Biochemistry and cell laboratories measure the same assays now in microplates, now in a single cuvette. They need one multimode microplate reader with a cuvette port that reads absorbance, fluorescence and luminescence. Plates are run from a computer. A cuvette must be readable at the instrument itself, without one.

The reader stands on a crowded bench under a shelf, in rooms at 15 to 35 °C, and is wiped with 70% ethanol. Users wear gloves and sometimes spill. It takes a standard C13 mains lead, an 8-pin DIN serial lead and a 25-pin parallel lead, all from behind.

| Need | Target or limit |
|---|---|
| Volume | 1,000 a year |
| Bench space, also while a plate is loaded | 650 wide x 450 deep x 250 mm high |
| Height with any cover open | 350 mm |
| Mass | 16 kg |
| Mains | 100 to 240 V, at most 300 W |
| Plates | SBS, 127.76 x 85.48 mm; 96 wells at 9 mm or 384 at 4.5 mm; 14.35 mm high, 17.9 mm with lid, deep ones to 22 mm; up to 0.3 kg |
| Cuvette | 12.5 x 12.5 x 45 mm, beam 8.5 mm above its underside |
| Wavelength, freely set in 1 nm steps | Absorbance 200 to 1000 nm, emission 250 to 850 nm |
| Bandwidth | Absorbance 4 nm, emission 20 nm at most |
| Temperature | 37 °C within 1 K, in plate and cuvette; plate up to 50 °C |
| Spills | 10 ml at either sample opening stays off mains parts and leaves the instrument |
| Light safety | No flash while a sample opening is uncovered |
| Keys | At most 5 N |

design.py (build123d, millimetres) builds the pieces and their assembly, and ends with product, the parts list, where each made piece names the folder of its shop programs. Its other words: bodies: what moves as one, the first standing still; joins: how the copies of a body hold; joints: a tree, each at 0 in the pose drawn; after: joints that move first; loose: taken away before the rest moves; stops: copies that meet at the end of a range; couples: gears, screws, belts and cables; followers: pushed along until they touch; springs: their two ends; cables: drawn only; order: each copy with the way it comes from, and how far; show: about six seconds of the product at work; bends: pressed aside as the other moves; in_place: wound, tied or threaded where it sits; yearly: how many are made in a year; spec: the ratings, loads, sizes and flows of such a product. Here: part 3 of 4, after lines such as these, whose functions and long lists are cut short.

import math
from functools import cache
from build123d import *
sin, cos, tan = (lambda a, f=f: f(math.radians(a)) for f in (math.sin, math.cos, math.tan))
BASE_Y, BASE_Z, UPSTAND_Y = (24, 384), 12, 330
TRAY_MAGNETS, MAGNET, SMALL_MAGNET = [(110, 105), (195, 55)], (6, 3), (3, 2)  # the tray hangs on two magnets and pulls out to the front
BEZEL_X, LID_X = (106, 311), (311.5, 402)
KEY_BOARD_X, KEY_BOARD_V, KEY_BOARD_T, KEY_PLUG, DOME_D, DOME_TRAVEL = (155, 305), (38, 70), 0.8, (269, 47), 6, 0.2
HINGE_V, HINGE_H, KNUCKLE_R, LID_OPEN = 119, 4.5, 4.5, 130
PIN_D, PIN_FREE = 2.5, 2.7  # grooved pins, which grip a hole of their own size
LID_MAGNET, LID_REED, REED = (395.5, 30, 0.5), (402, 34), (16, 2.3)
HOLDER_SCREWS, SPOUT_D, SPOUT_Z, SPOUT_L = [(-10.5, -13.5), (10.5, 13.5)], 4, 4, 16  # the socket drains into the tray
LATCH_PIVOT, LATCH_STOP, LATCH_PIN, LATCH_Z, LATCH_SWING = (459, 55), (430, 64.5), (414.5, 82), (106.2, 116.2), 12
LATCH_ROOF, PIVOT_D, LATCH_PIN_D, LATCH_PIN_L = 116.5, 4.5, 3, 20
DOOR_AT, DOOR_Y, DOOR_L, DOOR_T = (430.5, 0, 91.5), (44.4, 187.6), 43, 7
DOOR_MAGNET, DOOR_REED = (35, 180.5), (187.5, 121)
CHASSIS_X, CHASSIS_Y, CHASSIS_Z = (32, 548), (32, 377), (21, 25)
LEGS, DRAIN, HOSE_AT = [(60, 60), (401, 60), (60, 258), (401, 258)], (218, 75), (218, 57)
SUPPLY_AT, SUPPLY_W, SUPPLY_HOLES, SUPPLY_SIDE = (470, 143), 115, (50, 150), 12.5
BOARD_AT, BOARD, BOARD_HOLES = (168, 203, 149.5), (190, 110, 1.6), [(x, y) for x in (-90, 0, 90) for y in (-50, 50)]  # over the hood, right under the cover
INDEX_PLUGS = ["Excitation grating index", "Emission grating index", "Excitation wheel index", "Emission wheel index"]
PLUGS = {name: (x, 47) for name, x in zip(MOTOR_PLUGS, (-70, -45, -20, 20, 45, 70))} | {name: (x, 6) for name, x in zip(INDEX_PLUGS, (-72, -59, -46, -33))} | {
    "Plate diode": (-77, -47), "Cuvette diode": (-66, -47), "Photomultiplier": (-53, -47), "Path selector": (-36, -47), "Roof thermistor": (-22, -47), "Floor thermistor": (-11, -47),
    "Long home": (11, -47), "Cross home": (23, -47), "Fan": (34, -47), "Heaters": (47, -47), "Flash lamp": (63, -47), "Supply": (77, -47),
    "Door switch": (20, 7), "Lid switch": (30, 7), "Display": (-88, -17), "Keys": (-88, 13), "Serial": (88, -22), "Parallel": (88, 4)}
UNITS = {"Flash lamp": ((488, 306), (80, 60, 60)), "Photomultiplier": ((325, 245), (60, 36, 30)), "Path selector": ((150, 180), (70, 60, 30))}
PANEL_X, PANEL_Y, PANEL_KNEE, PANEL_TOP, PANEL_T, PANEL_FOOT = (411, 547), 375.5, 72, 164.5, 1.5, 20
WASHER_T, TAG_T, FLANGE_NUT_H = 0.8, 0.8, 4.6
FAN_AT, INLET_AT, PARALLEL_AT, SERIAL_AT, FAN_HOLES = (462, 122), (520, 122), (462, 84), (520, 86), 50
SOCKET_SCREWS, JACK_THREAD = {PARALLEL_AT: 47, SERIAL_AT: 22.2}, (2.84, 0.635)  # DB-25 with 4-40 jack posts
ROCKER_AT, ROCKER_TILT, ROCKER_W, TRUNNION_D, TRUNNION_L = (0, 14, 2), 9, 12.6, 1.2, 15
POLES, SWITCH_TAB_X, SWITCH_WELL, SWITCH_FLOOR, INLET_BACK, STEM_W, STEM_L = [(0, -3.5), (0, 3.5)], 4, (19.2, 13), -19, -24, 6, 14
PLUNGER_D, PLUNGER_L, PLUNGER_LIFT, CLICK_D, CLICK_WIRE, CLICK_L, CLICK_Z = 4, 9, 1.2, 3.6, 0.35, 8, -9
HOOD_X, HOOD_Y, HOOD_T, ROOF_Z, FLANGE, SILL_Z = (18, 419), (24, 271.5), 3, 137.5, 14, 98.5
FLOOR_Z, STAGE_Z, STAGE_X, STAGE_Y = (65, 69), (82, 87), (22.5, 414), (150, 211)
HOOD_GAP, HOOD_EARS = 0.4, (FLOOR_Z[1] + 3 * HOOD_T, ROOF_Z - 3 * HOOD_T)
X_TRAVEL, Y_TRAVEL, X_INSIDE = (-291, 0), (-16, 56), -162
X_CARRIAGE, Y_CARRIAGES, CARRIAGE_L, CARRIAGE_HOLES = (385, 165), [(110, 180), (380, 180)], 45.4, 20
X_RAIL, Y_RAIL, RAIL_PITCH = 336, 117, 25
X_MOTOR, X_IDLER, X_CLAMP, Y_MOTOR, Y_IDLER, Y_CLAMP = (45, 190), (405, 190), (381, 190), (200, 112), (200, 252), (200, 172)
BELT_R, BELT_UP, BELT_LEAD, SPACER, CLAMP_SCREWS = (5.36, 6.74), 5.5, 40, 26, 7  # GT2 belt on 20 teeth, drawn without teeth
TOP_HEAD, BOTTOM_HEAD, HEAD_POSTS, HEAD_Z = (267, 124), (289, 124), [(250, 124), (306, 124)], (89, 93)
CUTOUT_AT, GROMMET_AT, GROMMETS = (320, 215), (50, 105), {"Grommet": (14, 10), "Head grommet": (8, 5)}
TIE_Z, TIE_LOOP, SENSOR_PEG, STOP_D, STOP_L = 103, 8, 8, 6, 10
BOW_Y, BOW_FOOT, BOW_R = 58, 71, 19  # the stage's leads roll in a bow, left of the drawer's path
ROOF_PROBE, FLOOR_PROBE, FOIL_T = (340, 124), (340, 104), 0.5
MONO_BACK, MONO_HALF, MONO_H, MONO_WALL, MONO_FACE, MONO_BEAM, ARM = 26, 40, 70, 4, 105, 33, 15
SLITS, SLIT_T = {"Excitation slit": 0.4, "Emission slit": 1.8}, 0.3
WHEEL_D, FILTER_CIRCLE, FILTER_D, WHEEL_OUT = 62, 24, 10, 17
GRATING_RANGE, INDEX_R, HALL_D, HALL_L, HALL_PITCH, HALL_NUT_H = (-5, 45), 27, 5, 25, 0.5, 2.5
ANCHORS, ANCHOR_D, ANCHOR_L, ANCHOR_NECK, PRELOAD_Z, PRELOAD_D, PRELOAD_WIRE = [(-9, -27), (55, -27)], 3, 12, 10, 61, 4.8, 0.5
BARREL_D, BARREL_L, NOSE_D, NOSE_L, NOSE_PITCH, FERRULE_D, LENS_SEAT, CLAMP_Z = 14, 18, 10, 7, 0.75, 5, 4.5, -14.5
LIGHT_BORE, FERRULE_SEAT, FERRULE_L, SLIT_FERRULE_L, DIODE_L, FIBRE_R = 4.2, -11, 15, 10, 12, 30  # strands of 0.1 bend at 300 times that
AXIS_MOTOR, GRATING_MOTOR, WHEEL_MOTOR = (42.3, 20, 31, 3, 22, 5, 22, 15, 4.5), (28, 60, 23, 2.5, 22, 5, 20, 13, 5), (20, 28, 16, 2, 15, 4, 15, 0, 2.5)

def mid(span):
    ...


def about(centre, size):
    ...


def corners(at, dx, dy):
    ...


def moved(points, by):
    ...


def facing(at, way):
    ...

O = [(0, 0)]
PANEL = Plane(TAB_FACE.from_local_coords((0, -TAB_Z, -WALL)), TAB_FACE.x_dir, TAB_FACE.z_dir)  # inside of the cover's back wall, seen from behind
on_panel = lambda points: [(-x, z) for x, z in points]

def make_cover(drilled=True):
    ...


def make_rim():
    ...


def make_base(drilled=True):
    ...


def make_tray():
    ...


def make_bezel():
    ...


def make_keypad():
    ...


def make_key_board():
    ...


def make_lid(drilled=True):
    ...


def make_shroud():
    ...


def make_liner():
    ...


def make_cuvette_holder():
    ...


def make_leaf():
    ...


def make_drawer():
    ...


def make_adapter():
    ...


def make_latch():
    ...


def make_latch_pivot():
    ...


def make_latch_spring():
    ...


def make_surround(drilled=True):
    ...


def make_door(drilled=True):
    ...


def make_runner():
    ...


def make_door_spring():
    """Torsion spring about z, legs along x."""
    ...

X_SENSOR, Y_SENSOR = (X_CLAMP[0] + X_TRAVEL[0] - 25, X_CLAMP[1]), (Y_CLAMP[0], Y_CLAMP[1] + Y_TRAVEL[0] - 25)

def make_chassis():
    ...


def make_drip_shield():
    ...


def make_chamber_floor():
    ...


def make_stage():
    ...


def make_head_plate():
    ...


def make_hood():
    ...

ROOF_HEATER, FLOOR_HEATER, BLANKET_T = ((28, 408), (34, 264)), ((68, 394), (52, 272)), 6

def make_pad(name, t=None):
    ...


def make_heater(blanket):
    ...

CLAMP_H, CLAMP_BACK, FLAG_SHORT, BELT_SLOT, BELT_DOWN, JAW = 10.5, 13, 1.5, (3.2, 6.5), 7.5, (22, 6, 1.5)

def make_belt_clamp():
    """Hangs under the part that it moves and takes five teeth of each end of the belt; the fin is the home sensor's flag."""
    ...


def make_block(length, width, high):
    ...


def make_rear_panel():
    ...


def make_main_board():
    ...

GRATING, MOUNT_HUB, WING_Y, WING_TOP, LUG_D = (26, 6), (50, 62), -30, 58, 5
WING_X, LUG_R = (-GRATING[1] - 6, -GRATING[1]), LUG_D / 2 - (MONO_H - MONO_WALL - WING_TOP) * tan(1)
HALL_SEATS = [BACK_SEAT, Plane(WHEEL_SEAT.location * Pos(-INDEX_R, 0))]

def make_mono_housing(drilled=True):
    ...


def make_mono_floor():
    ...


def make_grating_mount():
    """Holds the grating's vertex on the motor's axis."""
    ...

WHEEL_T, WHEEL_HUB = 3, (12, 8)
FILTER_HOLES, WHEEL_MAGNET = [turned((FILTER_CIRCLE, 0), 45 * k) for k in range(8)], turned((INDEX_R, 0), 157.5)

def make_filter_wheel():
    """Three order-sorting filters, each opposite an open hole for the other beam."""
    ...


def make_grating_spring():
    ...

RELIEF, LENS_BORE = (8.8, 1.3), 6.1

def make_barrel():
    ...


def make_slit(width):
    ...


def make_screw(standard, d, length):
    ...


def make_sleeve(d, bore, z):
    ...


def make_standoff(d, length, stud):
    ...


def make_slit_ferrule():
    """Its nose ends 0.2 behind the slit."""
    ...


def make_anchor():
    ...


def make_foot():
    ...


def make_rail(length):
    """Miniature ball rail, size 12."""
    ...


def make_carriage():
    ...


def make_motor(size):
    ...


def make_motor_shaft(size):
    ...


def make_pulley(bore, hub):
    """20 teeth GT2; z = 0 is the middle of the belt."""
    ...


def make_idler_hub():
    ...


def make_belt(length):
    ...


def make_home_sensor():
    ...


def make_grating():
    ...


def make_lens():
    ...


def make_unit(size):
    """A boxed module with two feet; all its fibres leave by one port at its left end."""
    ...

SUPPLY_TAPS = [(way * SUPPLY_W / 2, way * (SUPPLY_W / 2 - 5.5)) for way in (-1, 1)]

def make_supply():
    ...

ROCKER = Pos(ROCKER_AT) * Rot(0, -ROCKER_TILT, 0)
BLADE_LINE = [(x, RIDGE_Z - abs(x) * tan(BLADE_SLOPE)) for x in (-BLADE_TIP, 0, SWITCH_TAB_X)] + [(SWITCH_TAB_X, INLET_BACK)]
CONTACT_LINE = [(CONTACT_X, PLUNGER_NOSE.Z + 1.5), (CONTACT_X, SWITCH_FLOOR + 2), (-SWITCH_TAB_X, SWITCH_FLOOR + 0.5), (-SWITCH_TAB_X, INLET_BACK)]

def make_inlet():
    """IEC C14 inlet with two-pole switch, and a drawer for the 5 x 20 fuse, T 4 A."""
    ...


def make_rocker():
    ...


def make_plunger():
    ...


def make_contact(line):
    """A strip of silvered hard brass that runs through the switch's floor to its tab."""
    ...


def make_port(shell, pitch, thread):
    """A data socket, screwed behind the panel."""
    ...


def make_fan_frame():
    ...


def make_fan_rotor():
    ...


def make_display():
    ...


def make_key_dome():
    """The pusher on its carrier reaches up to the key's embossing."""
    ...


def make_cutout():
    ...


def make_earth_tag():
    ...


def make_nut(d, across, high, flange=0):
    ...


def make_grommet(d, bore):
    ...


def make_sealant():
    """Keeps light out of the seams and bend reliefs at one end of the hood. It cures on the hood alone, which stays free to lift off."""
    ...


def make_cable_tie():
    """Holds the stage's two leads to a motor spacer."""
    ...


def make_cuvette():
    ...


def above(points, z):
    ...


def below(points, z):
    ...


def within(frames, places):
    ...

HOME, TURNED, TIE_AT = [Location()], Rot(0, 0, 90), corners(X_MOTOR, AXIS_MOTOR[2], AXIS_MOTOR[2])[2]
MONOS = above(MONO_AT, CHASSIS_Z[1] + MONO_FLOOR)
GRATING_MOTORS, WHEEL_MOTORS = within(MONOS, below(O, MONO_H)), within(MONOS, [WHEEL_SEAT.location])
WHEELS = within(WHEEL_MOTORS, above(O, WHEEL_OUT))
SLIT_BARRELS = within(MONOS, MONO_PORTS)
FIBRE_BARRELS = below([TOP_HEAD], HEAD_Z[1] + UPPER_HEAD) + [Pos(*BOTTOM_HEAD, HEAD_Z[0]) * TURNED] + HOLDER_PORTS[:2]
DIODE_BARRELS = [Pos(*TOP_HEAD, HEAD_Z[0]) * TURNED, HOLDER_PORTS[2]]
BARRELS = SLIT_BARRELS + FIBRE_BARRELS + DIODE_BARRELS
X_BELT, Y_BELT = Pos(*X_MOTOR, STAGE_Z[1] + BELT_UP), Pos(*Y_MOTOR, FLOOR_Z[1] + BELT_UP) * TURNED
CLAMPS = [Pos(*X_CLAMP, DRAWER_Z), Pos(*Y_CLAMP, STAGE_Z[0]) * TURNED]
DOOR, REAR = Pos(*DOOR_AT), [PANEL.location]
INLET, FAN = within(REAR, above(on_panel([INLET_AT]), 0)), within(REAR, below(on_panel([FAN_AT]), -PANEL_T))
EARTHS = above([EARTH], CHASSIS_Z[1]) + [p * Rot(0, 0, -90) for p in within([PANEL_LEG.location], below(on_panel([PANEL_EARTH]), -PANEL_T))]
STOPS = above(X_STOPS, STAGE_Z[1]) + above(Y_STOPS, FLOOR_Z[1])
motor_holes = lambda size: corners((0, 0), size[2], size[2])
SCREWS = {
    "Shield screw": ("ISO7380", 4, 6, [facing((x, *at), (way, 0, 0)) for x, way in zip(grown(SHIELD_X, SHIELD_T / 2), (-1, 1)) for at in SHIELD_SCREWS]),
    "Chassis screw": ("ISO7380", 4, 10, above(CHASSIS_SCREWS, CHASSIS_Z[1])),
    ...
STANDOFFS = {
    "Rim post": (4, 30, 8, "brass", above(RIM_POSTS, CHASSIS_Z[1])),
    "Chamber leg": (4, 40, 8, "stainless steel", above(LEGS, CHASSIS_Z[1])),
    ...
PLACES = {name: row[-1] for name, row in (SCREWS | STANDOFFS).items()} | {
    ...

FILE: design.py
    "Idler nut": below([X_IDLER], STAGE_Z[0]) + below([Y_IDLER], FLOOR_Z[0]),
    "Cable tie": above([TIE_AT], TIE_Z),
    "Long belt": [X_BELT],
    "Cross belt": [Y_BELT],
    "Belt clamp": CLAMPS,
    "Belt jaw": within(CLAMPS, [Location(Plane((0, BELT_R[1], -BELT_DOWN), (1, 0, 0), (0, 1, 0)))]),
    "Stop post": STOPS,
    "Motor collar": above(O, FLOOR_Z[1]),
    "Home sensor": [Pos(*X_SENSOR, STAGE_Z[1]), Pos(*Y_SENSOR, FLOOR_Z[1]) * TURNED],
    "Drain tube": above([DRAIN], 0),
    "Grommet": above([GROMMET_AT], 0),
    "Head grommet": above([TOP_HEAD, BOTTOM_HEAD], 0),
    "Seam sealant": [Pos(x, mid(HOOD_Y)) * Rot(0, 0, a) for x, a in zip(HOOD_X, (0, 180))],
    "Roof heater": above(O, ROOF_Z),
    "Floor heater": above(O, FLOOR_Z[0] - FOIL_T),
    "Blanket": above(O, ROOF_Z + FOIL_T),
    "Floor blanket": above(O, FLOOR_Z[0] - FOIL_T - BLANKET_T),
    "Wall blanket": [Location(Plane((x, y, mid(HOOD_EARS) + 1.5), (1, 0, 0), (0, way, 0))) for x in (132.5, 307.5) for y, way in zip(HOOD_Y, (-1, 1))],
    "Thermistor": above([ROOF_PROBE], ROOF_Z) + below([FLOOR_PROBE], FLOOR_Z[0]),
    "Thermal cut-out": above([CUTOUT_AT], ROOF_Z),
    "Grating motor": GRATING_MOTORS,
    "Grating motor shaft": GRATING_MOTORS,
    "Wheel motor": WHEEL_MOTORS,
    "Wheel motor shaft": WHEEL_MOTORS,
    "Filter wheel": WHEELS,
    "Filter": within(WHEELS, above(FILTER_HOLES[:3], 0)),
    "Index magnet": within(MONOS, [facing((WING_X[0] + SMALL_MAGNET[1], 0, mid(MOUNT_HUB)), (-1, 0, 0))]) + within(WHEELS, above([WHEEL_MAGNET], -WHEEL_T)),
    "Hall switch": [place for seat, inward in zip(HALL_SEATS, (8, WHEEL_OUT - WHEEL_T - 1.5)) for place in within(MONOS, within([seat.location], below(O, inward)))],
    "Hall nut": [place for seat in HALL_SEATS for place in within(MONOS, within([seat.location], below(O, 0)))],
    "Spring anchor": within(MONOS, above(ANCHORS[:1], PRELOAD_Z - ANCHOR_NECK) + below(ANCHORS[1:], PRELOAD_Z + ANCHOR_NECK)),
    "Grating spring": within(MONOS, [facing((ANCHORS[0][0] + ANCHOR_D / 2, ANCHORS[0][1], PRELOAD_Z), (1, 0, 0))]),
    "Barrel": BARRELS,
    "Excitation slit": within(SLIT_BARRELS[:2], above(O, LENS_SEAT)),
    "Emission slit": within(SLIT_BARRELS[2:], above(O, LENS_SEAT)),
    "Lens": within(FIBRE_BARRELS + DIODE_BARRELS, above(O, LENS_SEAT)),
    "Slit ferrule": within(SLIT_BARRELS, below(O, FERRULE_SEAT)),
    "Fibre ferrule": within(FIBRE_BARRELS, below(O, FERRULE_SEAT)),
    "Photodiode": within(DIODE_BARRELS, below(O, FERRULE_SEAT)),
    "Power supply": above([SUPPLY_AT], CHASSIS_Z[1]),
    "Main board": [Pos(*BOARD_AT)],
    "Mains inlet": INLET,
    "Mains rocker": [INLET[0] * ROCKER],
    "Rocker spring": within([INLET[0] * ROCKER], above(POLES, CLICK_Z)),

    "Rocker plunger": within([INLET[0] * ROCKER], below(POLES, CLICK_Z)),
    **dict.fromkeys(("Contact blade", "Fixed contact"), within(INLET, above(moved(POLES, ROCKER_AT), 0))),
    "Parallel port": within(REAR, above(on_panel([PARALLEL_AT]), 0)),
    "Serial port": within(REAR, above(on_panel([SERIAL_AT]), 0)),
    "Fan frame": FAN,
    "Fan rotor": FAN,
    "Earth tag": within(EARTHS, above(O, FLANGE_NUT_H)),
    "Earth nut": within(EARTHS, above(O, 0) + above(O, FLANGE_NUT_H + TAG_T)),
}


def copies(name, piece):
    return [place * piece for place in PLACES[name]]


def screws(name):
    return copies(name, make_screw(*SCREWS[name][:3]))


def standoffs(name):
    return copies(name, make_standoff(*STANDOFFS[name][:3]))


if __name__ == "__main__":
    assembly = Compound(children=[
        *copies("Cover", make_cover()),  # Cover
        *copies("Rim", make_rim()),  # Rim
        *copies("Base", make_base()),  # Base
        *copies("Tray", make_tray()),  # Tray
        *copies("Foot", make_foot()),  # Foot
        *copies("Magnet", make_sleeve(MAGNET[0], 0, (0, MAGNET[1]))),  # Magnet
        *copies("Reed switch", make_block(*REED, REED[1])),  # Reed switch
        *copies("Bezel", make_bezel()),  # Bezel
        *copies("Keypad", make_keypad()),  # Keypad
        *copies("Key board", make_key_board()),  # Key board
        *copies("Key dome", make_key_dome()),  # Key dome
        *copies("Display", make_display()),  # Display
        *copies("Display pane", make_pad("Display pane")),  # Display pane
        *copies("Lid", make_lid()),  # Lid
        *copies("Shroud", make_shroud()),  # Shroud
        *copies("Lid pin", make_sleeve(PIN_D, 0, (0, 30))),  # Lid pin
        *copies("Liner", make_liner()),  # Liner
        *copies("Cuvette holder", make_cuvette_holder()),  # Cuvette holder
        *copies("Cuvette leaf", make_leaf()),  # Cuvette leaf
        *copies("Holder gasket", make_pad("Holder gasket")),  # Holder gasket
        *copies("Spout", make_sleeve(SPOUT_D - 0.04, SPOUT_D - 0.6, (0, SPOUT_L))),  # Spout
        *copies("Cuvette", make_cuvette()),  # Cuvette
        *copies("Surround", make_surround()),  # Surround
        *copies("Sill gasket", make_pad("Sill gasket")),  # Sill gasket
        *copies("Door", make_door()),  # Door
        *copies("Door runner", make_runner()),  # Door runner
        *copies("Door spring", make_door_spring()),  # Door spring
        *copies("Front door pin", make_sleeve(PIN_D, 0, (0, 20))),  # Front door pin
        *copies("Rear door pin", make_sleeve(PIN_D, 0, (0, 12))),  # Rear door pin
        *copies("Drawer", make_drawer()),  # Drawer
        *copies("Adapter", make_adapter()),  # Adapter
        *copies("Latch", make_latch()),  # Latch
        *copies("Latch pivot", make_latch_pivot()),  # Latch pivot
        *copies("Latch pin", make_sleeve(LATCH_PIN_D, 0, (0, LATCH_PIN_L))),  # Latch pin
        *copies("Latch spring", make_latch_spring()),  # Latch spring
        *copies("Chassis", make_chassis()),  # Chassis
        *copies("Chamber floor", make_chamber_floor()),  # Chamber floor
        *copies("Hood", make_hood()),  # Hood
        *copies("Stage", make_stage()),  # Stage
        *copies("Head plate", make_head_plate()),  # Head plate
        *copies("Long rail", make_rail(X_RAIL)),  # Long rail
        *copies("Long carriage", make_carriage()),  # Long carriage
        *copies("Cross rail", make_rail(Y_RAIL)),  # Cross rail
        *copies("Cross carriage", make_carriage()),  # Cross carriage
        *copies("Axis motor", make_motor(AXIS_MOTOR)),  # Axis motor
        *copies("Axis motor shaft", make_motor_shaft(AXIS_MOTOR)),  # Axis motor shaft
        *copies("Motor spacer", make_sleeve(6, 3.2, (0, SPACER))),  # Motor spacer
        *copies("Pulley", make_pulley(5, 7)),  # Pulley
        *copies("Idler", make_pulley(6, 0)),  # Idler
        *copies("Idler hub", make_idler_hub()),  # Idler hub
        *copies("Long belt", make_belt(X_IDLER[0] - X_MOTOR[0])),  # Long belt
        *copies("Cross belt", make_belt(Y_IDLER[1] - Y_MOTOR[1])),  # Cross belt
        *copies("Belt clamp", make_belt_clamp()),  # Belt clamp
        *copies("Belt jaw", make_block(*JAW)),  # Belt jaw
        *copies("Stop post", make_sleeve(STOP_D, 3.2, (0, STOP_L))),  # Stop post
        *copies("Motor collar", make_pad("Motor collar")),  # Motor collar
        *copies("Home sensor", make_home_sensor()),  # Home sensor
        *copies("Drain tube", make_sleeve(8, 6, (BASE_Z + 0.5, FLOOR_Z[1]))),  # Drain tube
        *copies("Grommet", make_grommet(*GROMMETS["Grommet"])),  # Grommet
        *copies("Head grommet", make_grommet(*GROMMETS["Head grommet"])),  # Head grommet
        *copies("Seam sealant", make_sealant()),  # Seam sealant
        *copies("Cable tie", make_cable_tie()),  # Cable tie
        *copies("Roof heater", make_heater("Blanket")),  # Roof heater
        *copies("Floor heater", make_heater("Floor blanket")),  # Floor heater
        *copies("Blanket", make_pad("Blanket")),  # Blanket
        *copies("Floor blanket", make_pad("Floor blanket")),  # Floor blanket
        *copies("Wall blanket", make_pad("Wall blanket")),  # Wall blanket
        *copies("Thermistor", make_block(12, 6, 2.5)),  # Thermistor
        *copies("Thermal cut-out", make_cutout()),  # Thermal cut-out
        *copies("Monochromator housing", make_mono_housing()),  # Monochromator housing
        *copies("Monochromator floor", make_mono_floor()),  # Monochromator floor
        *copies("Grating motor", make_motor(GRATING_MOTOR)),  # Grating motor
        *copies("Grating motor shaft", make_motor_shaft(GRATING_MOTOR)),  # Grating motor shaft
        *copies("Grating mount", make_grating_mount()),  # Grating mount
        *copies("Grating", make_grating()),  # Grating
        *copies("Grating spring", make_grating_spring()),  # Grating spring
        *copies("Spring anchor", make_anchor()),  # Spring anchor
        *copies("Index magnet", make_sleeve(SMALL_MAGNET[0], 0, (0, SMALL_MAGNET[1]))),  # Index magnet
        *copies("Hall switch", make_sleeve(HALL_D, 0, (0, HALL_L))),  # Hall switch
        *copies("Hall nut", make_nut(HALL_D, 7, HALL_NUT_H)),  # Hall nut
        *copies("Wheel motor", make_motor(WHEEL_MOTOR)),  # Wheel motor
        *copies("Wheel motor shaft", make_motor_shaft(WHEEL_MOTOR)),  # Wheel motor shaft
        *copies("Filter wheel", make_filter_wheel()),  # Filter wheel
        *copies("Filter", make_sleeve(FILTER_D, 0, (0, -2))),  # Filter
        *copies("Barrel", make_barrel()),  # Barrel
        *copies("Excitation slit", make_slit(SLITS["Excitation slit"])),  # Excitation slit
        *copies("Emission slit", make_slit(SLITS["Emission slit"])),  # Emission slit
        *copies("Lens", make_lens()),  # Lens
        *copies("Slit ferrule", make_slit_ferrule()),  # Slit ferrule
        *copies("Fibre ferrule", make_sleeve(FERRULE_D - 0.04, 0, (0, FERRULE_L))),  # Fibre ferrule
        *copies("Photodiode", make_sleeve(FERRULE_D - 0.04, 0, (0, DIODE_L))),
        *copies("Flash lamp", make_unit(UNITS["Flash lamp"][1])),  # Flash lamp
        *copies("Photomultiplier", make_unit(UNITS["Photomultiplier"][1])),
        *copies("Path selector", make_unit(UNITS["Path selector"][1])),  # Path selector
        *copies("Power supply", make_supply()),  # Power supply
        *copies("Drip shield", make_drip_shield()),  # Drip shield
        *copies("Main board", make_main_board()),  # Main board
        *copies("Rear panel", make_rear_panel()),  # Rear panel
        *copies("Mains inlet", make_inlet()),  # Mains inlet
        *copies("Mains rocker", make_rocker()),  # Mains rocker
        *copies("Rocker spring", make_sleeve(CLICK_D, CLICK_D - 2 * CLICK_WIRE, (0, CLICK_L))),  # Rocker spring
        *copies("Rocker plunger", make_plunger()),  # Rocker plunger
        *copies("Contact blade", make_contact(BLADE_LINE)),  # Contact blade
        *copies("Fixed contact", make_contact(CONTACT_LINE)),  # Fixed contact
        *copies("Parallel port", make_port((39, 10, 2), SOCKET_SCREWS[PARALLEL_AT], JACK_THREAD[0])),  # Parallel port
        *copies("Serial port", make_port((15, 15, 7.4), SOCKET_SCREWS[SERIAL_AT], 3)),  # Serial port
        *copies("Fan frame", make_fan_frame()),  # Fan frame
        *copies("Fan rotor", make_fan_rotor()),  # Fan rotor
        *copies("Earth tag", make_earth_tag()),  # Earth tag
        *copies("Earth nut", make_nut(4, 7, FLANGE_NUT_H, 10)),  # Earth nut
        *copies("Idler nut", make_nut(3, 5.5, 4)),  # Idler nut
        *copies("Rim washer", make_sleeve(9, 4.3, (0, WASHER_T))),  # Rim washer
        *copies("Supply washer", make_sleeve(9, 4.3, (0, WASHER_T))),  # Supply washer
        *copies("Chassis insert", make_sleeve(5, 4, (0, -6))),  # Chassis insert
        *copies("Cover insert", make_sleeve(4, 3, (0, -5))),  # Cover insert
        *copies("Tab insert", make_sleeve(4, 3, (0, -4))),  # Tab insert
        *copies("Bezel insert", make_sleeve(4, 3, (0, -4))),  # Bezel insert
        *standoffs("Rim post"),  # Rim post
        *standoffs("Chamber leg"),  # Chamber leg
        *standoffs("Board post"),  # Board post
        *standoffs("Jack post"),  # Jack post
        *standoffs("Head post"),  # Head post
        *standoffs("Liner post"),  # Liner post
        *screws("Shield screw"),  # Shield screw
        *screws("Back screw"),  # Back screw
        *screws("Stop screw"),  # Stop screw
        *screws("Chassis screw"),  # Chassis screw
        *screws("Rim screw"),  # Rim screw
        *screws("Cover screw"),  # Cover screw
        *screws("Tab screw"),  # Tab screw
        *screws("Supply screw"),  # Supply screw
        *screws("Board screw"),  # Board screw
        *screws("Unit screw"),  # Unit screw
        *screws("Panel screw"),  # Panel screw
        *screws("Earth screw"),  # Earth screw
        *screws("Fan screw"),  # Fan screw
        *screws("Port screw"),  # Port screw
        *screws("Monochromator screw"),  # Monochromator screw
        *screws("Grating motor screw"),  # Grating motor screw
        *screws("Wheel motor screw"),  # Wheel motor screw
        *screws("Mount set screw"),  # Mount set screw
        *screws("Wheel set screw"),  # Wheel set screw
        *screws("Barrel set screw"),  # Barrel set screw
        *screws("Floor screw"),  # Floor screw
        *screws("Cross rail screw"),  # Cross rail screw
        *screws("Long rail screw"),  # Long rail screw
        *screws("Stage screw"),  # Stage screw
        *screws("Cross motor screw"),  # Cross motor screw
        *screws("Long motor screw"),  # Long motor screw
        *screws("Pulley set screw"),  # Pulley set screw
        *screws("Idler screw"),  # Idler screw
        *screws("Belt set screw"),  # Belt set screw
        *screws("Sensor screw"),  # Sensor screw
        *screws("Head screw"),  # Head screw
        *screws("Drawer screw"),  # Drawer screw
        *screws("Clamp screw"),  # Clamp screw
        *screws("Latch screw"),  # Latch screw
        *screws("Hood screw"),  # Hood screw
        *screws("Holder screw"),  # Holder screw
        *screws("Leaf screw"),  # Leaf screw
        *screws("Cut-out screw"),  # Cut-out screw
        *screws("Surround screw"),  # Surround screw
        *screws("Runner screw"),  # Runner screw
        *screws("Liner screw"),  # Liner screw
        *screws("Bezel screw"),  # Bezel screw
        *screws("Display screw"),  # Display screw
    ])


# ---------------------------------------------------------------- product
def named(*names):
    """Copies: "Barrel" is all of them, "Barrel-2" is one."""
    return [copy for name in names for copy in ([f"{name}-{k + 1}" for k in range(len(PLACES[name]))] if name in PLACES else [name])]


def some(name, *numbers):
    return [f"{name}-{k}" for k in numbers]


def place_of(copy):
    name, number = copy.rsplit("-", 1)
    return PLACES[name][int(number) - 1]


def point(copy, *at):
    return [round(c, 3) for c in (place_of(copy) * Pos(*at)).position]


def axis_of(copy, length=1):
    return [round(c * length, 4) for c in place_of(copy).z_axis.direction]


def put(*names, way=1, then=None, **more):
    """A step. way: a direction, or a number along the first copy's own z; then: a second move."""
    what = named(*names)
    way = list(way) if isinstance(way, (list, tuple)) else axis_of(what[0], way)
    return {"put": what, **({"path": [way, list(then)]} if then else {"from": way, "travel": 330}), **more}


def each(*names, **more):
    return [put(name, **more) for name in names]


def group(name, steps, way=(0, 0, 1), **more):
    return [{"group": name, "steps": [{"put": steps[0]["put"]}, *steps[1:]]}, put("@" + name, way=way, **more)]


def barrel_steps(k):
    """A barrel is screwed home first, so that its fibres aren't twisted and a slit can be set upright."""
    front, back = named("Excitation slit", "Emission slit", "Lens")[k - 1], named("Slit ferrule", "Fibre ferrule", "Photodiode")[k - 1]
    if "Lens" in front:
        steps = group(f"barrel {k}", [put(f"Barrel-{k}"), put(front)], axis_of(f"Barrel-{k}", -1))
    else:
        steps = [put(f"Barrel-{k}", way=-1), put(front, way=6, then=(0, 0, -100))]
    return steps + each(back, f"Barrel set screw-{k}")


def monochromator_steps(k):
    four, drop = range(4 * k - 3, 4 * k + 1), (0, 0, -100)
    wheel = [put(f"Filter wheel-{k}"), put(*some("Filter", *range(3 * k - 2, 3 * k + 1)), f"Index magnet-{k + 2}")]
    mount = [put(f"Grating mount-{k}"), put(f"Grating-{k}", way=(1, 0, 0)), *each(f"Index magnet-{k}", f"Spring anchor-{2 * k - 1}")]
    return group(f"monochromator {k}", [
        put(f"Monochromator housing-{k}"), *barrel_steps(2 * k - 1), *barrel_steps(2 * k),
        put(f"Wheel motor-{k}", f"Wheel motor shaft-{k}", way=-1),
        put(*some("Wheel motor screw", *four), way=8, then=drop),
        *group(f"wheel {k}", wheel, axis_of(f"Filter wheel-{k}", 14), then=drop),
        put(f"Wheel set screw-{k}"),
        put(f"Grating motor-{k}", f"Grating motor shaft-{k}", way=-1),
        put(*some("Grating motor screw", *four)),
        put(f"Spring anchor-{2 * k}", way=-1), put(f"Grating spring-{k}", way=drop),
        *group(f"grating {k}", mount, (0, 0, -1)), *each(*some("Hall switch", k, k + 2), *some("Hall nut", k, k + 2)),
        put(f"Mount set screw-{k}", way=8, then=drop),
        put(f"Monochromator floor-{k}", way=-1)])


def cable(d, finish, *through, riding=0):
    """A line through points; so many of the last ride on the stage."""
    ways = [(Vector(through[min(k + 1, len(through) - 1)]) - Vector(through[max(k - 1, 0)])).normalized() for k in range(len(through))]
    bodies = ["frame"] * (len(through) - riding) + ["stage"] * riding
    return {"d": d, "finish": finish, "through": [[b, list(p), [round(c, 2) for c in way]] for b, p, way in zip(bodies, through, ways)]}


def fibre(*through):
    """A bundle along straight lines through points, each corner rounded at FIBRE_R."""
    points = [Vector(p) for p in through]
    ways = [(b - a).normalized() for a, b in zip(points, points[1:])]
    line = [(points[0], ways[0])]
    for p, a, b in zip(points[1:], ways, ways[1:]):
        back = FIBRE_R * tan(a.get_angle(b) / 2)
        line += [(p - a * back, a), (p + (b - a).normalized() * (math.hypot(FIBRE_R, back) - FIBRE_R), (a + b).normalized()), (p + b * back, b)]
    return {"d": 3, "finish": "black rubber", "through": [["frame", [round(c, 2) for c in p], [round(c, 3) for c in way]] for p, way in [*line, (points[-1], ways[-1])]]}


def lead(plug, *through, pin=0, d=4, finish="grey plastic", **more):
    """From a plug of the main board; with no pin, a cable of as many cores as the plug has."""
    x, y = PLUGS[plug]
    return cable(d, finish, *[point("Main board-1", x + 2 * pin, y, z) for z in (BOARD[2], 20)], *through, **more)


def bow(beside):
    """Slack for the stage's travel: from the grommet toward the front, round, back under the roof and down to the tie."""
    (x, y), (tie_x, tie_y, _), high = GROMMET_AT, point("Cable tie-1", 0, -9, 0), BOW_FOOT + 2 * BOW_R
    arcs = [(x, y - BOW_R, BOW_FOOT, (45, 90)), (x + beside, BOW_Y, high, range(270, 45, -45)), (tie_x + beside, tie_y - BOW_R, high, (90, 45))]
    return [(x, round(y + BOW_R * cos(a), 1), round(z + BOW_R * sin(a), 1)) for x, y, z, angles in arcs for a in angles]


def onto(copy, at, way):
    """The last two points of a cable that meets a copy at a place of its own, coming from way."""
    return point(copy, *(Vector(at) + way)), point(copy, *at)


def ferrule(copy, straight):
    return onto(copy, (0, 0, SLIT_FERRULE_L if "Slit" in copy else FERRULE_L), (0, 0, straight))


def fibre_port(name, straight):
    length, width, high = UNITS[name][1]
    return onto(name + "-1", (-length / 2 - 8, -width / 3, high / 2), (-straight, 0, 0))


def inlet_tab(x, y):
    return onto("Mains inlet-1", (x, y, -32), (0, 0, -10))


def switch_tab(pole, side):
    """Side -1 is the pole's fixed contact, side 1 its blade."""
    return inlet_tab(side * SWITCH_TAB_X, ROCKER_AT[1] + POLES[pole][1])


def terminal(k):
    return onto("Power supply-1", (27 - 9.5 * k, 99, 22), (0, 0, 12))


def made(folder, material, finish, **more):
    return {"folder": folder, "material": material, "finish": finish, **more}


def bought(name, material, finish, grams, threads=(), **more):
    return {"bought": name, "material": material, "finish": finish, "grams": grams, **({"threads": list(threads)} if threads else {}), **more}


def thread(d, start, end, male=False, pitch=None):
    return {"male": male, "d": d, "pitch": pitch or {2: 0.4, 2.5: 0.45, JACK_THREAD[0]: JACK_THREAD[1], 3: 0.5, 4: 0.7}[d], "from": list(start), "to": list(end)}


def threads_at(points, d, z):
    return [thread(d, (*at, z[0]), (*at, z[1])) for at in points]


def motor(part, name, size, grams):
    taps = threads_at(motor_holes(size), size[3], (0, -size[8]))
    return {part: bought(name, "steel", "blackened steel", grams, taps), part + " shaft": {"bought": name, "material": "stainless steel", "finish": "steel"}}


def guide(part, length):
    name, taps = f"profile rail and carriage miniature 12, long, {length} long, 3.72 kN", threads_at(corners((0, 0), CARRIAGE_HOLES, CARRIAGE_HOLES), 3, (13, 9.5))
    return {part + " rail": bought(name, "bearing steel", "ground steel", 0.65 * length), part + " carriage": bought(name, "bearing steel", "ground steel", 54, taps)}


def hinge(name, on, copy, at=(0, 0, 0), axis=None, **more):
    return {"name": name, "type": "hinge", "on": on, "moves": name, "at": point(copy, *at), "axis": axis or axis_of(copy), **more}


BEIGE, BLACK, CASE, PLATE, BAR, LEAF = "#cdc3bb plastic", "black plastic", "ABS V0", "aluminium 5052-H32", "aluminium 6061-T6", "stainless spring steel 301"
ANODISED, FAN_NAME = "black anodised", "axial fan 60 x 60 x 25, 24 V 2 W, 38 m3/h"
IEC = f"IEC appliance inlet with switch and fuse, C14, 10 A, snap-in, 1.5 mm, rocker 5 N (springs {CLICK_WIRE} x {CLICK_D}, free length 11, 0.4 N/mm)"
IDLER = "toothed idler GT2, 20 teeth, on ball bearings, bore 3"
DRAWER = named("Drawer", "Long carriage", "Drawer screw", "Clamp screw", "Belt clamp-1", "Belt jaw-1", "Belt set screw-1", "Belt set screw-2", "Latch pivot", "Latch screw", "Latch spring")
DRAWN_IN = dict.fromkeys(DRAWER + named("Latch", "Latch pin", "Long belt"), [-200, 0, 0])
UP, DOWN, RISE, OFF_SLOPE = (0, 0, 1), (0, 0, -1), (0, 0, 250), axis_of("Bezel-1")
RISER = [(241, 272, 168), (241, 291, 140), (241, 292, 63), (238, 268, 52)]
CONDUIT = [*RISER, (205, 230, 50), (90, 228, 50), (62, 128, 48), (56, 107, 57), (*GROMMET_AT, 66)]
TO_REAR, TO_MOTORS = [(290, 258, 170), (400, 268, 165), (425, 300, 140)], [(228, 275, 170), (226, 305, 140)]
SELECTOR, CUTOUT_TABS = fibre_port("Path selector", 41)[::-1], [onto("Thermal cut-out-1", (0, y, 20), (0, 0, 8)) for y in (-5, 5)]
FIBRE_RISER = [*SELECTOR, (233, 304, 34), (233, 304, 160)]
CHASSIS_TAG, PANEL_TAG = (onto(tag, (17, 0, 2.2), (8, 0, 3)) for tag in named("Earth tag"))
ROOF_TAB, FLOOR_TAB = ((x, ROOF_HEATER[1][1], ROOF_Z + FOIL_T / 2) for x in (285, 295)), ((x, FLOOR_HEATER[1][1], FLOOR_Z[0] - FOIL_T / 2) for x in (234, 240))
ROOF_WIRES, FLOOR_WIRES = [[(x, 268, 158), (x, y + 5, z + 5), (x, y, z)] for x, y, z in ROOF_TAB], [[*RISER[:2], (x, 291, 68), (x, 284, 62), (x, y, z)] for x, y, z in FLOOR_TAB]
FIBRES = [
    [*fibre_port("Flash lamp", 12)[::-1], *ferrule("Slit ferrule-2", 12)],
    [SELECTOR[0], (385, 200, 40), (385, 274, 38), (435, 298, 38), *ferrule("Slit ferrule-1", 40)],
    [*fibre_port("Path selector", 36)[::-1], *ferrule("Slit ferrule-4", 24)],
    [*fibre_port("Photomultiplier", 42)[::-1], *ferrule("Slit ferrule-3", 40)],
    [*FIBRE_RISER, (392, 275, 160), (392, 124, 158), *ferrule("Fibre ferrule-1", 48)],
    [*SELECTOR, *ferrule("Fibre ferrule-2", 34.5)],
    [*FIBRE_RISER, (298, 285, 156), *ferrule("Fibre ferrule-3", 37)],
    [*FIBRE_RISER, *ferrule("Fibre ferrule-4", 165)],
]
CABLES = [
    *[fibre(*line) for line in FIBRES],
    cable(5.5, "black rubber", *onto("Spout-1", (0, 0, SPOUT_L), (0, 0, 5))[::-1], (376, 13, 132), (362, 12, 90), (354, 4, 72), (346, 8, 62.2), (330, 32, 62), (305, 44, 52), (230, 57, 38), (*HOSE_AT, 26), (*HOSE_AT, BASE_Z + 0.5)),  # drain hose
    *[cable(2.6, colour, *line) for side, k, colour in ((-1, 0, "brown plastic"), (1, 1, "blue plastic")) for line in (
        [*inlet_tab(7 * side, -15.5)[::-1], *switch_tab(k, -1)], [*switch_tab(k, 1)[::-1], (508, 275, 104), *terminal(k)])],
    cable(2.6, "green and yellow plastic", *inlet_tab(0, -11.5)[::-1], (503, 346, 92), *PANEL_TAG),
    cable(2.6, "green and yellow plastic", *PANEL_TAG[::-1], (522, 352, 62), *CHASSIS_TAG),
    cable(2.6, "green and yellow plastic", *CHASSIS_TAG[::-1], (532, 330, 45), (531, 268, 46), *terminal(2)),
    *[lead("Supply", (290, 170, 172), (400, 235, 170), (432, 245, 135), *terminal(k), pin=pin, d=2.6, finish=colour) for pin, k, colour in ((1, 8, "red plastic"), (-1, 5, BLACK))],
    lead("Heaters", (280, 195, 172), *CUTOUT_TABS[0], pin=2, d=2),
    *[cable(2, "grey plastic", *CUTOUT_TABS[1][::-1], *wires[1]) for wires in (ROOF_WIRES, FLOOR_WIRES)],
    *[lead("Heaters", *wires[0], pin=pin, d=2) for pin, wires in ((0, ROOF_WIRES), (-2, FLOOR_WIRES))],
    *[lead(plug, *way, *onto(f"Thermistor-{k}", (2 * pin, 0, 2.5), (0, 0, 10)), pin=pin, d=1.2)
      for k, plug, way in ((1, "Roof thermistor", [(290, 142, 165)]), (2, "Floor thermistor", [*RISER, (275, 160, 50)])) for pin in (-1, 1)],
    lead("Long motor", *CONDUIT, *bow(0), *[point("Cable tie-1", 0, -9, z) for z in (6, -5)], (52, 162, 91), (44, 156, 101), *onto("Axis motor-1", (0, AXIS_MOTOR[0] / 2, -10), (0, 8, 0)), riding=8),
    lead("Long home", *CONDUIT, *bow(4), (64, 166, 113), *[point("Cable tie-1", 0, -5, z) for z in (2, -5)], (70, 146, 90), (73, 147, 78), (73, 178, 76), *onto("Home sensor-1", (SENSOR_PEG, 0, -2), (0, 0, -5)), d=2.5, riding=10),
    lead("Cross motor", *RISER, (214, 165, 52), *onto("Axis motor-2", (AXIS_MOTOR[0] / 2, 0, -12), (10, 0, 0))),
    lead("Cross home", *RISER, (208, 165, 52), *onto("Home sensor-2", (SENSOR_PEG, 0, -2), (0, 0, -10)), d=2.5),
    *[lead(f"{beam} grating", *TO_MOTORS, *onto(f"Grating motor-{k}", (way * 14, 0, -45), (way * 12, 0, 0))) for k, beam, way in ((1, "Excitation", -1), (2, "Emission", 1))],
    lead("Excitation wheel", *TO_REAR, *onto("Wheel motor-1", (0, 0, -WHEEL_MOTOR[1]), (-8, 0, -10))),
    lead("Emission wheel", *TO_MOTORS, *onto("Wheel motor-2", (0, 0, -WHEEL_MOTOR[1]), (-8, 0, -10))),
    *[lead(plug, *way, *onto(f"Hall switch-{k}", (0, 0, HALL_L), (0, 0, 8)), d=2.5)
      for k, (plug, way) in enumerate(zip(INDEX_PLUGS, (TO_MOTORS, [(55, 275, 168), (40, 305, 130)], TO_REAR, TO_MOTORS)), 1)],
    *[lead("Lid switch", (300, 145 + pin, 172), (395, 135 + pin, 172), (408 + pin, 100, 170), *onto("Reed switch-1", (-REED[0] / 2, pin / 2, REED[1] / 2), (-6, 0, 4)), pin=pin, d=0.9) for pin in (-1, 1)],
    *[lead("Door switch", (300, 190 + pin, 174), (405, 205 + pin, 160), (420.5, 212 + pin, 138), *[(HOOD_X[1] + 0.65, y, DOOR_REED[1] + pin / 2) for y in (208, 202, 190)],
           point("Reed switch-2", pin / 2, 0, REED[1]), pin=pin, d=0.9) for pin in (-1, 1)],
    lead("Plate diode", *RISER, (262, 150, 48), *onto("Photodiode-1", (0, 0, DIODE_L), (0, 0, 12)), d=2.5),
    lead("Cuvette diode", (290, 146, 168), (390, 140, 166), (412, 95, 160), *onto("Photodiode-2", (0, 0, DIODE_L), (0, -8, 2)), d=2.5),
    lead("Flash lamp", *TO_REAR, *onto("Flash lamp-1", (-40, 15, 45), (-10, 0, 4))),
    lead("Photomultiplier", *RISER, *onto("Photomultiplier-1", (-30, 10, 22), (-12, 0, 2))),
    lead("Path selector", *CONDUIT[:-5], (110, 225, 50), *onto("Path selector-1", (35, -15, 22), (12, 0, 2))),
    *[lead("Fan", *TO_REAR, *onto("Fan frame-1", (30, pin, 12), (8, 0, 8)), pin=pin, d=1.2, finish=colour) for pin, colour in ((1, "red plastic"), (-1, BLACK))],
    lead("Parallel", *TO_REAR, (455, 342, 95), *onto("Parallel port-1", (0, 0, -14), (0, 0, -14)), d=5),
    lead("Serial", *TO_REAR, (500, 340, 93), *onto("Serial port-1", (0, 0, -14), (0, 0, -14))),
    lead("Display", (72, 130, 170), (90, 72, 160), (150, 76, 160), *onto("Display-1", (-35, 10, -1.6), (0, 0, -18)), d=5),  # long enough to plug in under the raised cover
    lead("Keys", (120, 125, 170), (230, 85, 160), *onto("Key board-1", (*KEY_PLUG, 0), (0, 0, -20))),
]

product = {
    "name": "Multimode microplate reader with cuvette port",
    "yearly": 1000,
    "pieces": {
        "Cover": made("cover", CASE, BEIGE),
        "Rim": made("rim", CASE, BEIGE),
        "Base": made("base", CASE, "#46699f plastic"),
        "Tray": made("tray", CASE, BLACK),
        "Bezel": made("bezel", CASE, BEIGE),
        "Keypad": made("keypad", "PETG", "#3f6cab plastic"),
        "Display pane": made("display_pane", "PC", "clear"),
        "Key board": made("key_board", "FR4", "green"),
        "Lid": made("lid", CASE, BEIGE),
        "Shroud": made("shroud", CASE, BLACK),
        "Liner": made("liner", CASE, BLACK),
        "Cuvette holder": made("cuvette_holder", BAR, ANODISED),
        "Cuvette leaf": made("cuvette_leaf", LEAF, "stainless steel", flexible=True),
        "Surround": made("surround", "PC-ABS V0", BLACK),
        "Door": made("door", "PC-ABS V0", BLACK),
        "Door runner": made("door_runner", "acetal (POM)", BLACK),
        "Door spring": made("door_spring", "stainless spring steel 301", "stainless steel", flexible=True),
        "Drawer": made("drawer", BAR, ANODISED),
        "Adapter": made("adapter", BAR, "#a12fa5 anodised"),
        "Latch": made("latch", "acetal (POM)", "white plastic"),
        "Latch pivot": made("latch_pivot", "stainless steel 303", "stainless steel"),
        "Latch spring": made("latch_spring", "stainless steel 304", "stainless steel"),
        "Chassis": made("chassis", PLATE, "aluminium"),
        "Chamber floor": made("chamber_floor", PLATE, ANODISED),
        "Hood": made("hood", PLATE, ANODISED),
        "Stage": made("stage", PLATE, ANODISED),
        "Head plate": made("head_plate", PLATE, ANODISED),
        "Belt clamp": made("belt_clamp", BAR, ANODISED),
        "Belt jaw": made("belt_jaw", "stainless steel 304", "stainless steel"),
        **{name: made(name.lower().replace(" ", "_"), "foam", "dark grey foam") for name in ("Blanket", "Floor blanket", "Wall blanket", "Holder gasket", "Sill gasket")},  # closed-cell, self-adhesive
        "Motor collar": made("motor_collar", "rubber EPDM", "black rubber"),
        "Drip shield": made("drip_shield", PLATE, "aluminium"),
        "Grating spring": made("grating_spring", "stainless steel 304", "stainless steel"),
        "Monochromator housing": made("monochromator_housing", "PBT-GF30", BLACK),
        "Monochromator floor": made("monochromator_floor", PLATE, ANODISED),
        "Grating mount": made("grating_mount", BAR, ANODISED),
        "Filter wheel": made("filter_wheel", BAR, ANODISED),
        "Barrel": made("barrel", BAR, ANODISED, threads=[thread(NOSE_D, (0, 0, RELIEF[1]), (0, 0, NOSE_L), True, NOSE_PITCH)]),
        "Excitation slit": made("excitation_slit", "stainless steel 304", "stainless steel"),
        "Emission slit": made("emission_slit", "stainless steel 304", "stainless steel"),
        "Main board": made("main_board", "FR4", "green"),
        "Rear panel": made("rear_panel", "galvanised steel DX51D", "zinc steel"),
        **guide("Long", X_RAIL), **guide("Cross", Y_RAIL),
        **motor("Axis motor", "stepper motor NEMA 17, 20 long, 1.8 deg, 1 A, 0.14 N m", AXIS_MOTOR, 130),
        **motor("Grating motor", "stepper motor NEMA 11 with planetary gear 1:50, 0.7 A, 1 N m", GRATING_MOTOR, 190),
        **motor("Wheel motor", "stepper motor NEMA 8, 28 long, 0.5 A, 0.016 N m", WHEEL_MOTOR, 50),
        "Pulley": bought("toothed pulley GT2, 20 teeth, bore 5", "aluminium 6061", "aluminium", 6, [thread(3, (2.5, 0, 8), (8, 0, 8))]),
        "Idler": bought(IDLER, "aluminium 6061", "aluminium", 4),
        "Idler hub": bought(IDLER, "bearing steel", "steel", 2),
        "Long belt": bought("timing belt round-tooth 2 mm, 6 wide, open length, cut to 760", "rubber", "black rubber", 5.5, flexible=True),
        "Cross belt": bought("timing belt round-tooth 2 mm, 6 wide, open length, cut to 320", "rubber", "black rubber", 2.3, flexible=True),
        "Motor spacer": bought(f"aluminium spacer 6 x 3.2 x {SPACER}", "aluminium", "aluminium", 1.4),
        "Stop post": bought(f"aluminium spacer {STOP_D} x 3.2 x {STOP_L}", "aluminium", "aluminium", 0.4),
        "Reed switch": bought("moulded reed switch 16 x 2.3, normally open, 10 AT", "epoxy", BLACK, 0.2),
        "Hall switch": bought("Hall-effect switch 5 V, open drain, M5 x 0.5 x 25", "stainless steel", "stainless steel", 3, [thread(HALL_D, (0, 0, 0), (0, 0, HALL_L), True, HALL_PITCH)]),
        "Hall nut": bought("thin lock nut M5 x 0.5, 7 across flats", "stainless steel", "stainless steel", 0.45, [thread(HALL_D, (0, 0, 0), (0, 0, HALL_NUT_H), pitch=HALL_PITCH)]),
        "Spring anchor": bought(f"grooved pin with neck DIN 1469 {ANCHOR_D} x {ANCHOR_L}", "stainless steel", "stainless steel", 0.6),
        "Spout": bought(f"stainless steel tube {SPOUT_D} x 0.3, {SPOUT_L} long", "stainless steel 316", "stainless steel", 0.4),
        "Home sensor": bought("slotted optical switch 5 V, gap 3.2", "PC", BLACK, 1),
        "Grating": bought("aberration-corrected concave grating 1200 lines/mm, for fixed slits at 100 mm and 30 deg, 26 x 26", "glass", "chrome", 11),
        "Filter": bought("order-sorting glass filter 10 x 2", "glass", "amber glass", 0.4),
        "Lens": bought("plano-convex fused silica lens 6, f 9", "quartz glass", "clear", 0.1),
        "Fibre ferrule": bought(f"ferrule 5 x {FERRULE_L} of a silica fibre bundle, strands 0.1", "stainless steel", "stainless steel", 2),
        "Slit ferrule": bought("stepped ferrule 5 x 25 of a silica fibre bundle, strands 0.1", "stainless steel", "stainless steel", 3),
        "Photodiode": bought("UV silicon photodiode, potted in a steel sleeve 5 x 12", "steel", "nickel", 1),
        "Flash lamp": bought("xenon flash lamp module 24 V 50 W, 1 J, with fibre port", "aluminium", "aluminium", 420),
        "Photomultiplier": bought("photomultiplier module 5 V 0.1 W, with fibre port", "aluminium", ANODISED, 110),
        "Path selector": bought("dual 1 x 3 fibre switch with reference diode, 5 V 1 W", "aluminium", "aluminium", 160),
        "Display": bought("character LCD module 20 x 2, 116 x 37, green backlight, 5 V 0.5 W", "glass", "#b4d84c plastic", 50),
        "Key dome": bought(f"metal snap dome {DOME_D} mm, 1.6 N, travel {DOME_TRAVEL}, on adhesive carrier with pusher", "stainless steel", "stainless steel", 0.025),
        "Roof heater": bought("foil heater 24 V 50 W, 380 x 230, self-adhesive", "polyimide", "amber plastic", 50),
        "Floor heater": bought("foil heater 24 V 50 W, 326 x 220, self-adhesive", "polyimide", "amber plastic", 40),
        "Thermistor": bought("NTC thermistor 10 k, surface probe", "epoxy", BLACK, 0.5),
        "Thermal cut-out": bought("bimetal disc thermal cut-out, 75 C, opens when hot, 10 A", "phenolic", BLACK, 6),

        "Power supply": bought("enclosed mains power supply 24 V 200 W", "aluminium", "aluminium", 660, threads_at(corners((0, 0), *SUPPLY_HOLES), 4, (0, 4)) + [
            thread(4, *[(x, y, SUPPLY_SIDE) for x in tap]) for tap in SUPPLY_TAPS for y in about(0, SUPPLY_HOLES[1])]),
        "Mains inlet": bought(IEC, "PA6", BLACK, 27),
        "Mains rocker": bought(IEC, "PC", BLACK, 2),
        "Rocker spring": bought(IEC, "spring steel", "steel", 0.1),
        **{name: bought(IEC, "brass", "silver", grams) for name, grams in (("Rocker plunger", 0.9), ("Contact blade", 0.2), ("Fixed contact", 0.2))},
        "Parallel port": bought("D-sub socket, 25 pins", "steel", "nickel", 12, threads_at([(x, 0) for x in about(0, SOCKET_SCREWS[PARALLEL_AT])], JACK_THREAD[0], (-PANEL_T, -PANEL_T - 4))),
        "Serial port": bought("DIN panel socket, 8 pins", "steel", "nickel", 8, threads_at([(x, 0) for x in about(0, SOCKET_SCREWS[SERIAL_AT])], 3, (-PANEL_T, -PANEL_T - 4))),
        "Fan frame": bought(FAN_NAME, "PBT-GF30", BLACK, 38),
        "Fan rotor": bought(FAN_NAME, "PBT-GF30", BLACK, 26),
        "Earth tag": bought("ring terminal M4, 1.5 mm2", "copper", "tin", 1),
        "Earth nut": bought("serrated flange nut M4, class 8, zinc plated", "steel, class 8", "zinc steel", 1.5, threads_at(O, 4, (0, FLANGE_NUT_H))),
        **{name: bought(f"rubber grommet for a {d} mm hole, {d} x {bore}, 4 mm panel", "rubber", "black rubber", d / 20) for name, (d, bore) in GROMMETS.items()},
        "Drain tube": bought("black silicone tube 8 x 6", "silicone", "black rubber", 1.5),
        "Seam sealant": bought("black neutral-cure silicone sealant", "silicone", "black rubber", 2),
        "Cable tie": bought("cable tie 2.5 x 100", "PA6", BLACK, 0.2, flexible=True),
        **{name: bought(f"half-length grooved pin ISO 8745 {d} x {length}", "stainless steel", "stainless steel", 0.006 * d * d * length)
           for name, d, length in (("Lid pin", PIN_D, 30), ("Front door pin", PIN_D, 20), ("Rear door pin", PIN_D, 12), ("Latch pin", LATCH_PIN_D, LATCH_PIN_L))},
        "Cuvette": bought("cuvette 12.5 x 12.5 x 45", "quartz glass", "clear", 6, prop=True),
        **{name: {"bought": size} for name, size in {
            "Foot": "FOOT 20x3", "Magnet": "MAGNET {}x{}".format(*MAGNET), "Index magnet": "MAGNET {}x{}".format(*SMALL_MAGNET), "Idler nut": "ISO10511 M3", "Rim washer": "ISO7089 M4", "Supply washer": "ISO7089 M4",
            "Chassis insert": "INSERT M4x6", "Cover insert": "INSERT M3x5", "Tab insert": "INSERT M3x4", "Bezel insert": "INSERT M3x4"}.items()},
        **{name: {"bought": f"{kind} {'M' * (kind != 'TAPPING')}{d}x{length}", "finish": "stainless steel"} for name, (kind, d, length, _) in SCREWS.items()},
        **{name: bought(f"male-female hexagon standoff {'4-40' if d == JACK_THREAD[0] else f'M{d}'} x {length} + {stud}, {stuff}", stuff, "white plastic" if stuff == "PA6" else stuff, (0.003 if stuff == "PA6" else 0.022) * d * d * length,
                        [thread(d, (0, 0, 0), (0, 0, -stud), True), thread(d, (0, 0, length), (0, 0, max(length - 9, 1)))]) for name, (d, length, stud, stuff, _) in STANDOFFS.items()},
    },
    "bodies": {
        "frame": ["Base-1"],
        "stage": named("Stage", "Cross carriage", "Stage screw", "Belt clamp-2", "Belt jaw-2", "Belt set screw-3", "Belt set screw-4", "Long rail", "Long rail screw", *some("Stop post", 1, 2), *some("Stop screw", 1, 2),
                       "Axis motor-1", "Motor spacer", "Long motor screw", "Idler hub-1", "Idler screw-1", "Idler nut-1", "Cable tie", "Home sensor-1", "Sensor screw-1", "Long belt"),
        "drawer": DRAWER,
        "latch": named("Latch", "Latch pin"),
        "adapter": named("Adapter"),
        "door": named("Door", "Door runner", "Runner screw", "Magnet-6"),
        "lid": named("Lid", "Shroud", "Magnet-5"),
        "cuvette": named("Cuvette"),
        "fan": named("Fan rotor"),
        "rocker": named("Mains rocker", "Rocker spring"),
        **{f"plunger {k}": [f"Rocker plunger-{k}"] for k in (1, 2)},
        **{f"{axis} pulley": [f"Axis motor shaft-{k}", f"Pulley-{k}", f"Pulley set screw-{k}"] for k, axis in ((1, "long"), (2, "cross"))},
        **{f"{axis} idler": [f"Idler-{k}"] for k, axis in ((1, "long"), (2, "cross"))},
        **{f"{beam} grating": [f"Grating motor shaft-{k}", f"Grating mount-{k}", f"Grating-{k}", f"Mount set screw-{k}", f"Index magnet-{k}", f"Spring anchor-{2 * k - 1}"] for k, beam in ((1, "excitation"), (2, "emission"))},
        **{f"{beam} wheel": [f"Wheel motor shaft-{k}", f"Filter wheel-{k}", f"Wheel set screw-{k}", f"Index magnet-{k + 2}", *some("Filter", 3 * k - 2, 3 * k - 1, 3 * k)] for k, beam in ((1, "excitation"), (2, "emission"))},
    },
    # The drain tube is bedded in the seam sealant, which also fills the cable grommet and the gap under the surround's lip
    "joins": [
        *[[a, b + "-1", how] for name, b, how in (
            ("Foot", "Base", "glue"), ("Chassis insert", "Base", "press"), ("Tab insert", "Base", "press"), ("Cover insert", "Cover", "press"), ("Bezel insert", "Bezel", "press"),
            ("Keypad", "Bezel", "glue"), ("Key board", "Bezel", "glue"), ("Key dome", "Key board", "glue"), ("Shroud", "Lid", "glue"), ("Lid pin", "Cover", "press"), ("Latch pin", "Latch", "press"),
            ("Front door pin", "Surround", "press"), ("Rear door pin", "Surround", "press"), ("Mains inlet", "Rear panel", "snap"),
            ("Grommet", "Chamber floor", "snap"), ("Head grommet", "Chamber floor", "snap"), ("Drain tube", "Chamber floor", "glue"), ("Seam sealant", "Hood", "glue"),
            ("Roof heater", "Hood", "glue"), ("Blanket", "Roof heater", "glue"), ("Thermistor-1", "Hood", "glue"),
            ("Floor heater", "Chamber floor", "glue"), ("Floor blanket", "Floor heater", "glue"), ("Thermistor-2", "Chamber floor", "glue"), ("Wall blanket", "Hood", "glue"),
            ("Motor collar", "Chamber floor", "glue"), ("Holder gasket", "Cuvette holder", "glue"), ("Spout", "Cuvette holder", "glue"), ("Sill gasket", "Surround", "glue"),
            ("Display pane", "Bezel", "glue"), ("Display pane", "Keypad", "glue"), ("Reed switch-1", "Cover", "glue"), ("Reed switch-2", "Surround", "glue")) for a in named(name)],
        *[[a, b + "-1", "glue"] for a, b in zip(named("Magnet"), ("Base", "Base", "Tray", "Tray", "Lid", "Door"))],
        *[[f"Magnet-{k}", f"Magnet-{k + 2}", "magnet"] for k in (1, 2)],
        *[[a, b, "glue"] for a, b in zip(named("Index magnet"), named("Grating mount", "Filter wheel"))],
        *[[f"Spring anchor-{2 * k - j}", f"{b}-{k}", "press"] for k in (1, 2) for j, b in enumerate(("Monochromator housing", "Grating mount"))],
        ["Cable tie-1", "Motor spacer-3", "tie"],
        *[[a, b, "glue"] for a, b in zip(named("Excitation slit", "Emission slit", "Lens", "Grating"), named("Barrel", "Grating mount"))],
        *[[a, f"Filter wheel-{k // 3 + 1}", "glue"] for k, a in enumerate(named("Filter"))],
    ],
    "joints": [
        {"name": "stage", "type": "slide", "on": "frame", "moves": "stage", "at": point("Cross carriage-1", 0, 0, 5), "axis": [0, 1, 0], "range": list(Y_TRAVEL), "after": {"drawer": X_INSIDE}},
        {"name": "drawer", "type": "slide", "on": "stage", "moves": "drawer", "at": point("Long carriage-1", 0, 0, 5), "axis": [1, 0, 0], "range": list(X_TRAVEL)},
        {"name": "adapter", "type": "slide", "on": "drawer", "moves": "adapter", "at": point("Adapter-1", 0, 0, 0), "axis": [0, 0, 1], "range": [0, 130], "loose": True},
        {"name": "cuvette", "type": "slide", "on": "frame", "moves": "cuvette", "at": point("Cuvette-1", 0, 0, 0), "axis": [0, 0, 1], "range": [0, 180], "loose": True, "after": {"lid": LID_OPEN}},  # the two leaves grip it
        hinge("latch", "drawer", "Latch pivot-1", axis=[0, 0, -1], range=[0, LATCH_SWING]),
        hinge("door", "frame", "Door-1", (0, mid(DOOR_Y), 0), [0, -1, 0], range=[0, 90]),
        hinge("lid", "frame", "Lid-1", (mid(LID_X), HINGE_V, HINGE_H), [-1, 0, 0], range=[0, LID_OPEN], holds_by="hand"),
        hinge("rocker", "frame", "Mains rocker-1", axis=list(PANEL.y_dir), range=[0, 2 * ROCKER_TILT], holds_by=["Rocker plunger-1", "Contact blade-1"]),
        *[{"name": f"plunger {k}", "type": "slide", "on": "rocker", "moves": f"plunger {k}", "at": point(f"Rocker plunger-{k}", 0, 0, 0), "axis": axis_of("Mains rocker-1"), "range": [0, PLUNGER_LIFT]} for k in (1, 2)],
        hinge("fan", "frame", "Fan rotor-1"),
        *[hinge(f"{axis} {wheel.lower()}", on, f"{wheel}-{k}") for k, axis, on in ((1, "long", "stage"), (2, "cross", "frame")) for wheel in ("Pulley", "Idler")],
        # Gratings work from 0 to 39 degrees (1000 nm); motor current holds them against their springs, and holds the wheels
        *[hinge(f"{beam} grating", "frame", f"Grating-{k}", (0, 0, MONO_H), range=list(GRATING_RANGE), holds_by=[f"Grating motor-{k}", f"Grating motor shaft-{k}"]) for k, beam in ((1, "excitation"), (2, "emission"))],
        *[hinge(f"{beam} wheel", "frame", f"Filter wheel-{k}", holds_by=[f"Wheel motor-{k}", f"Wheel motor shaft-{k}"]) for k, beam in ((1, "excitation"), (2, "emission"))],
    ],
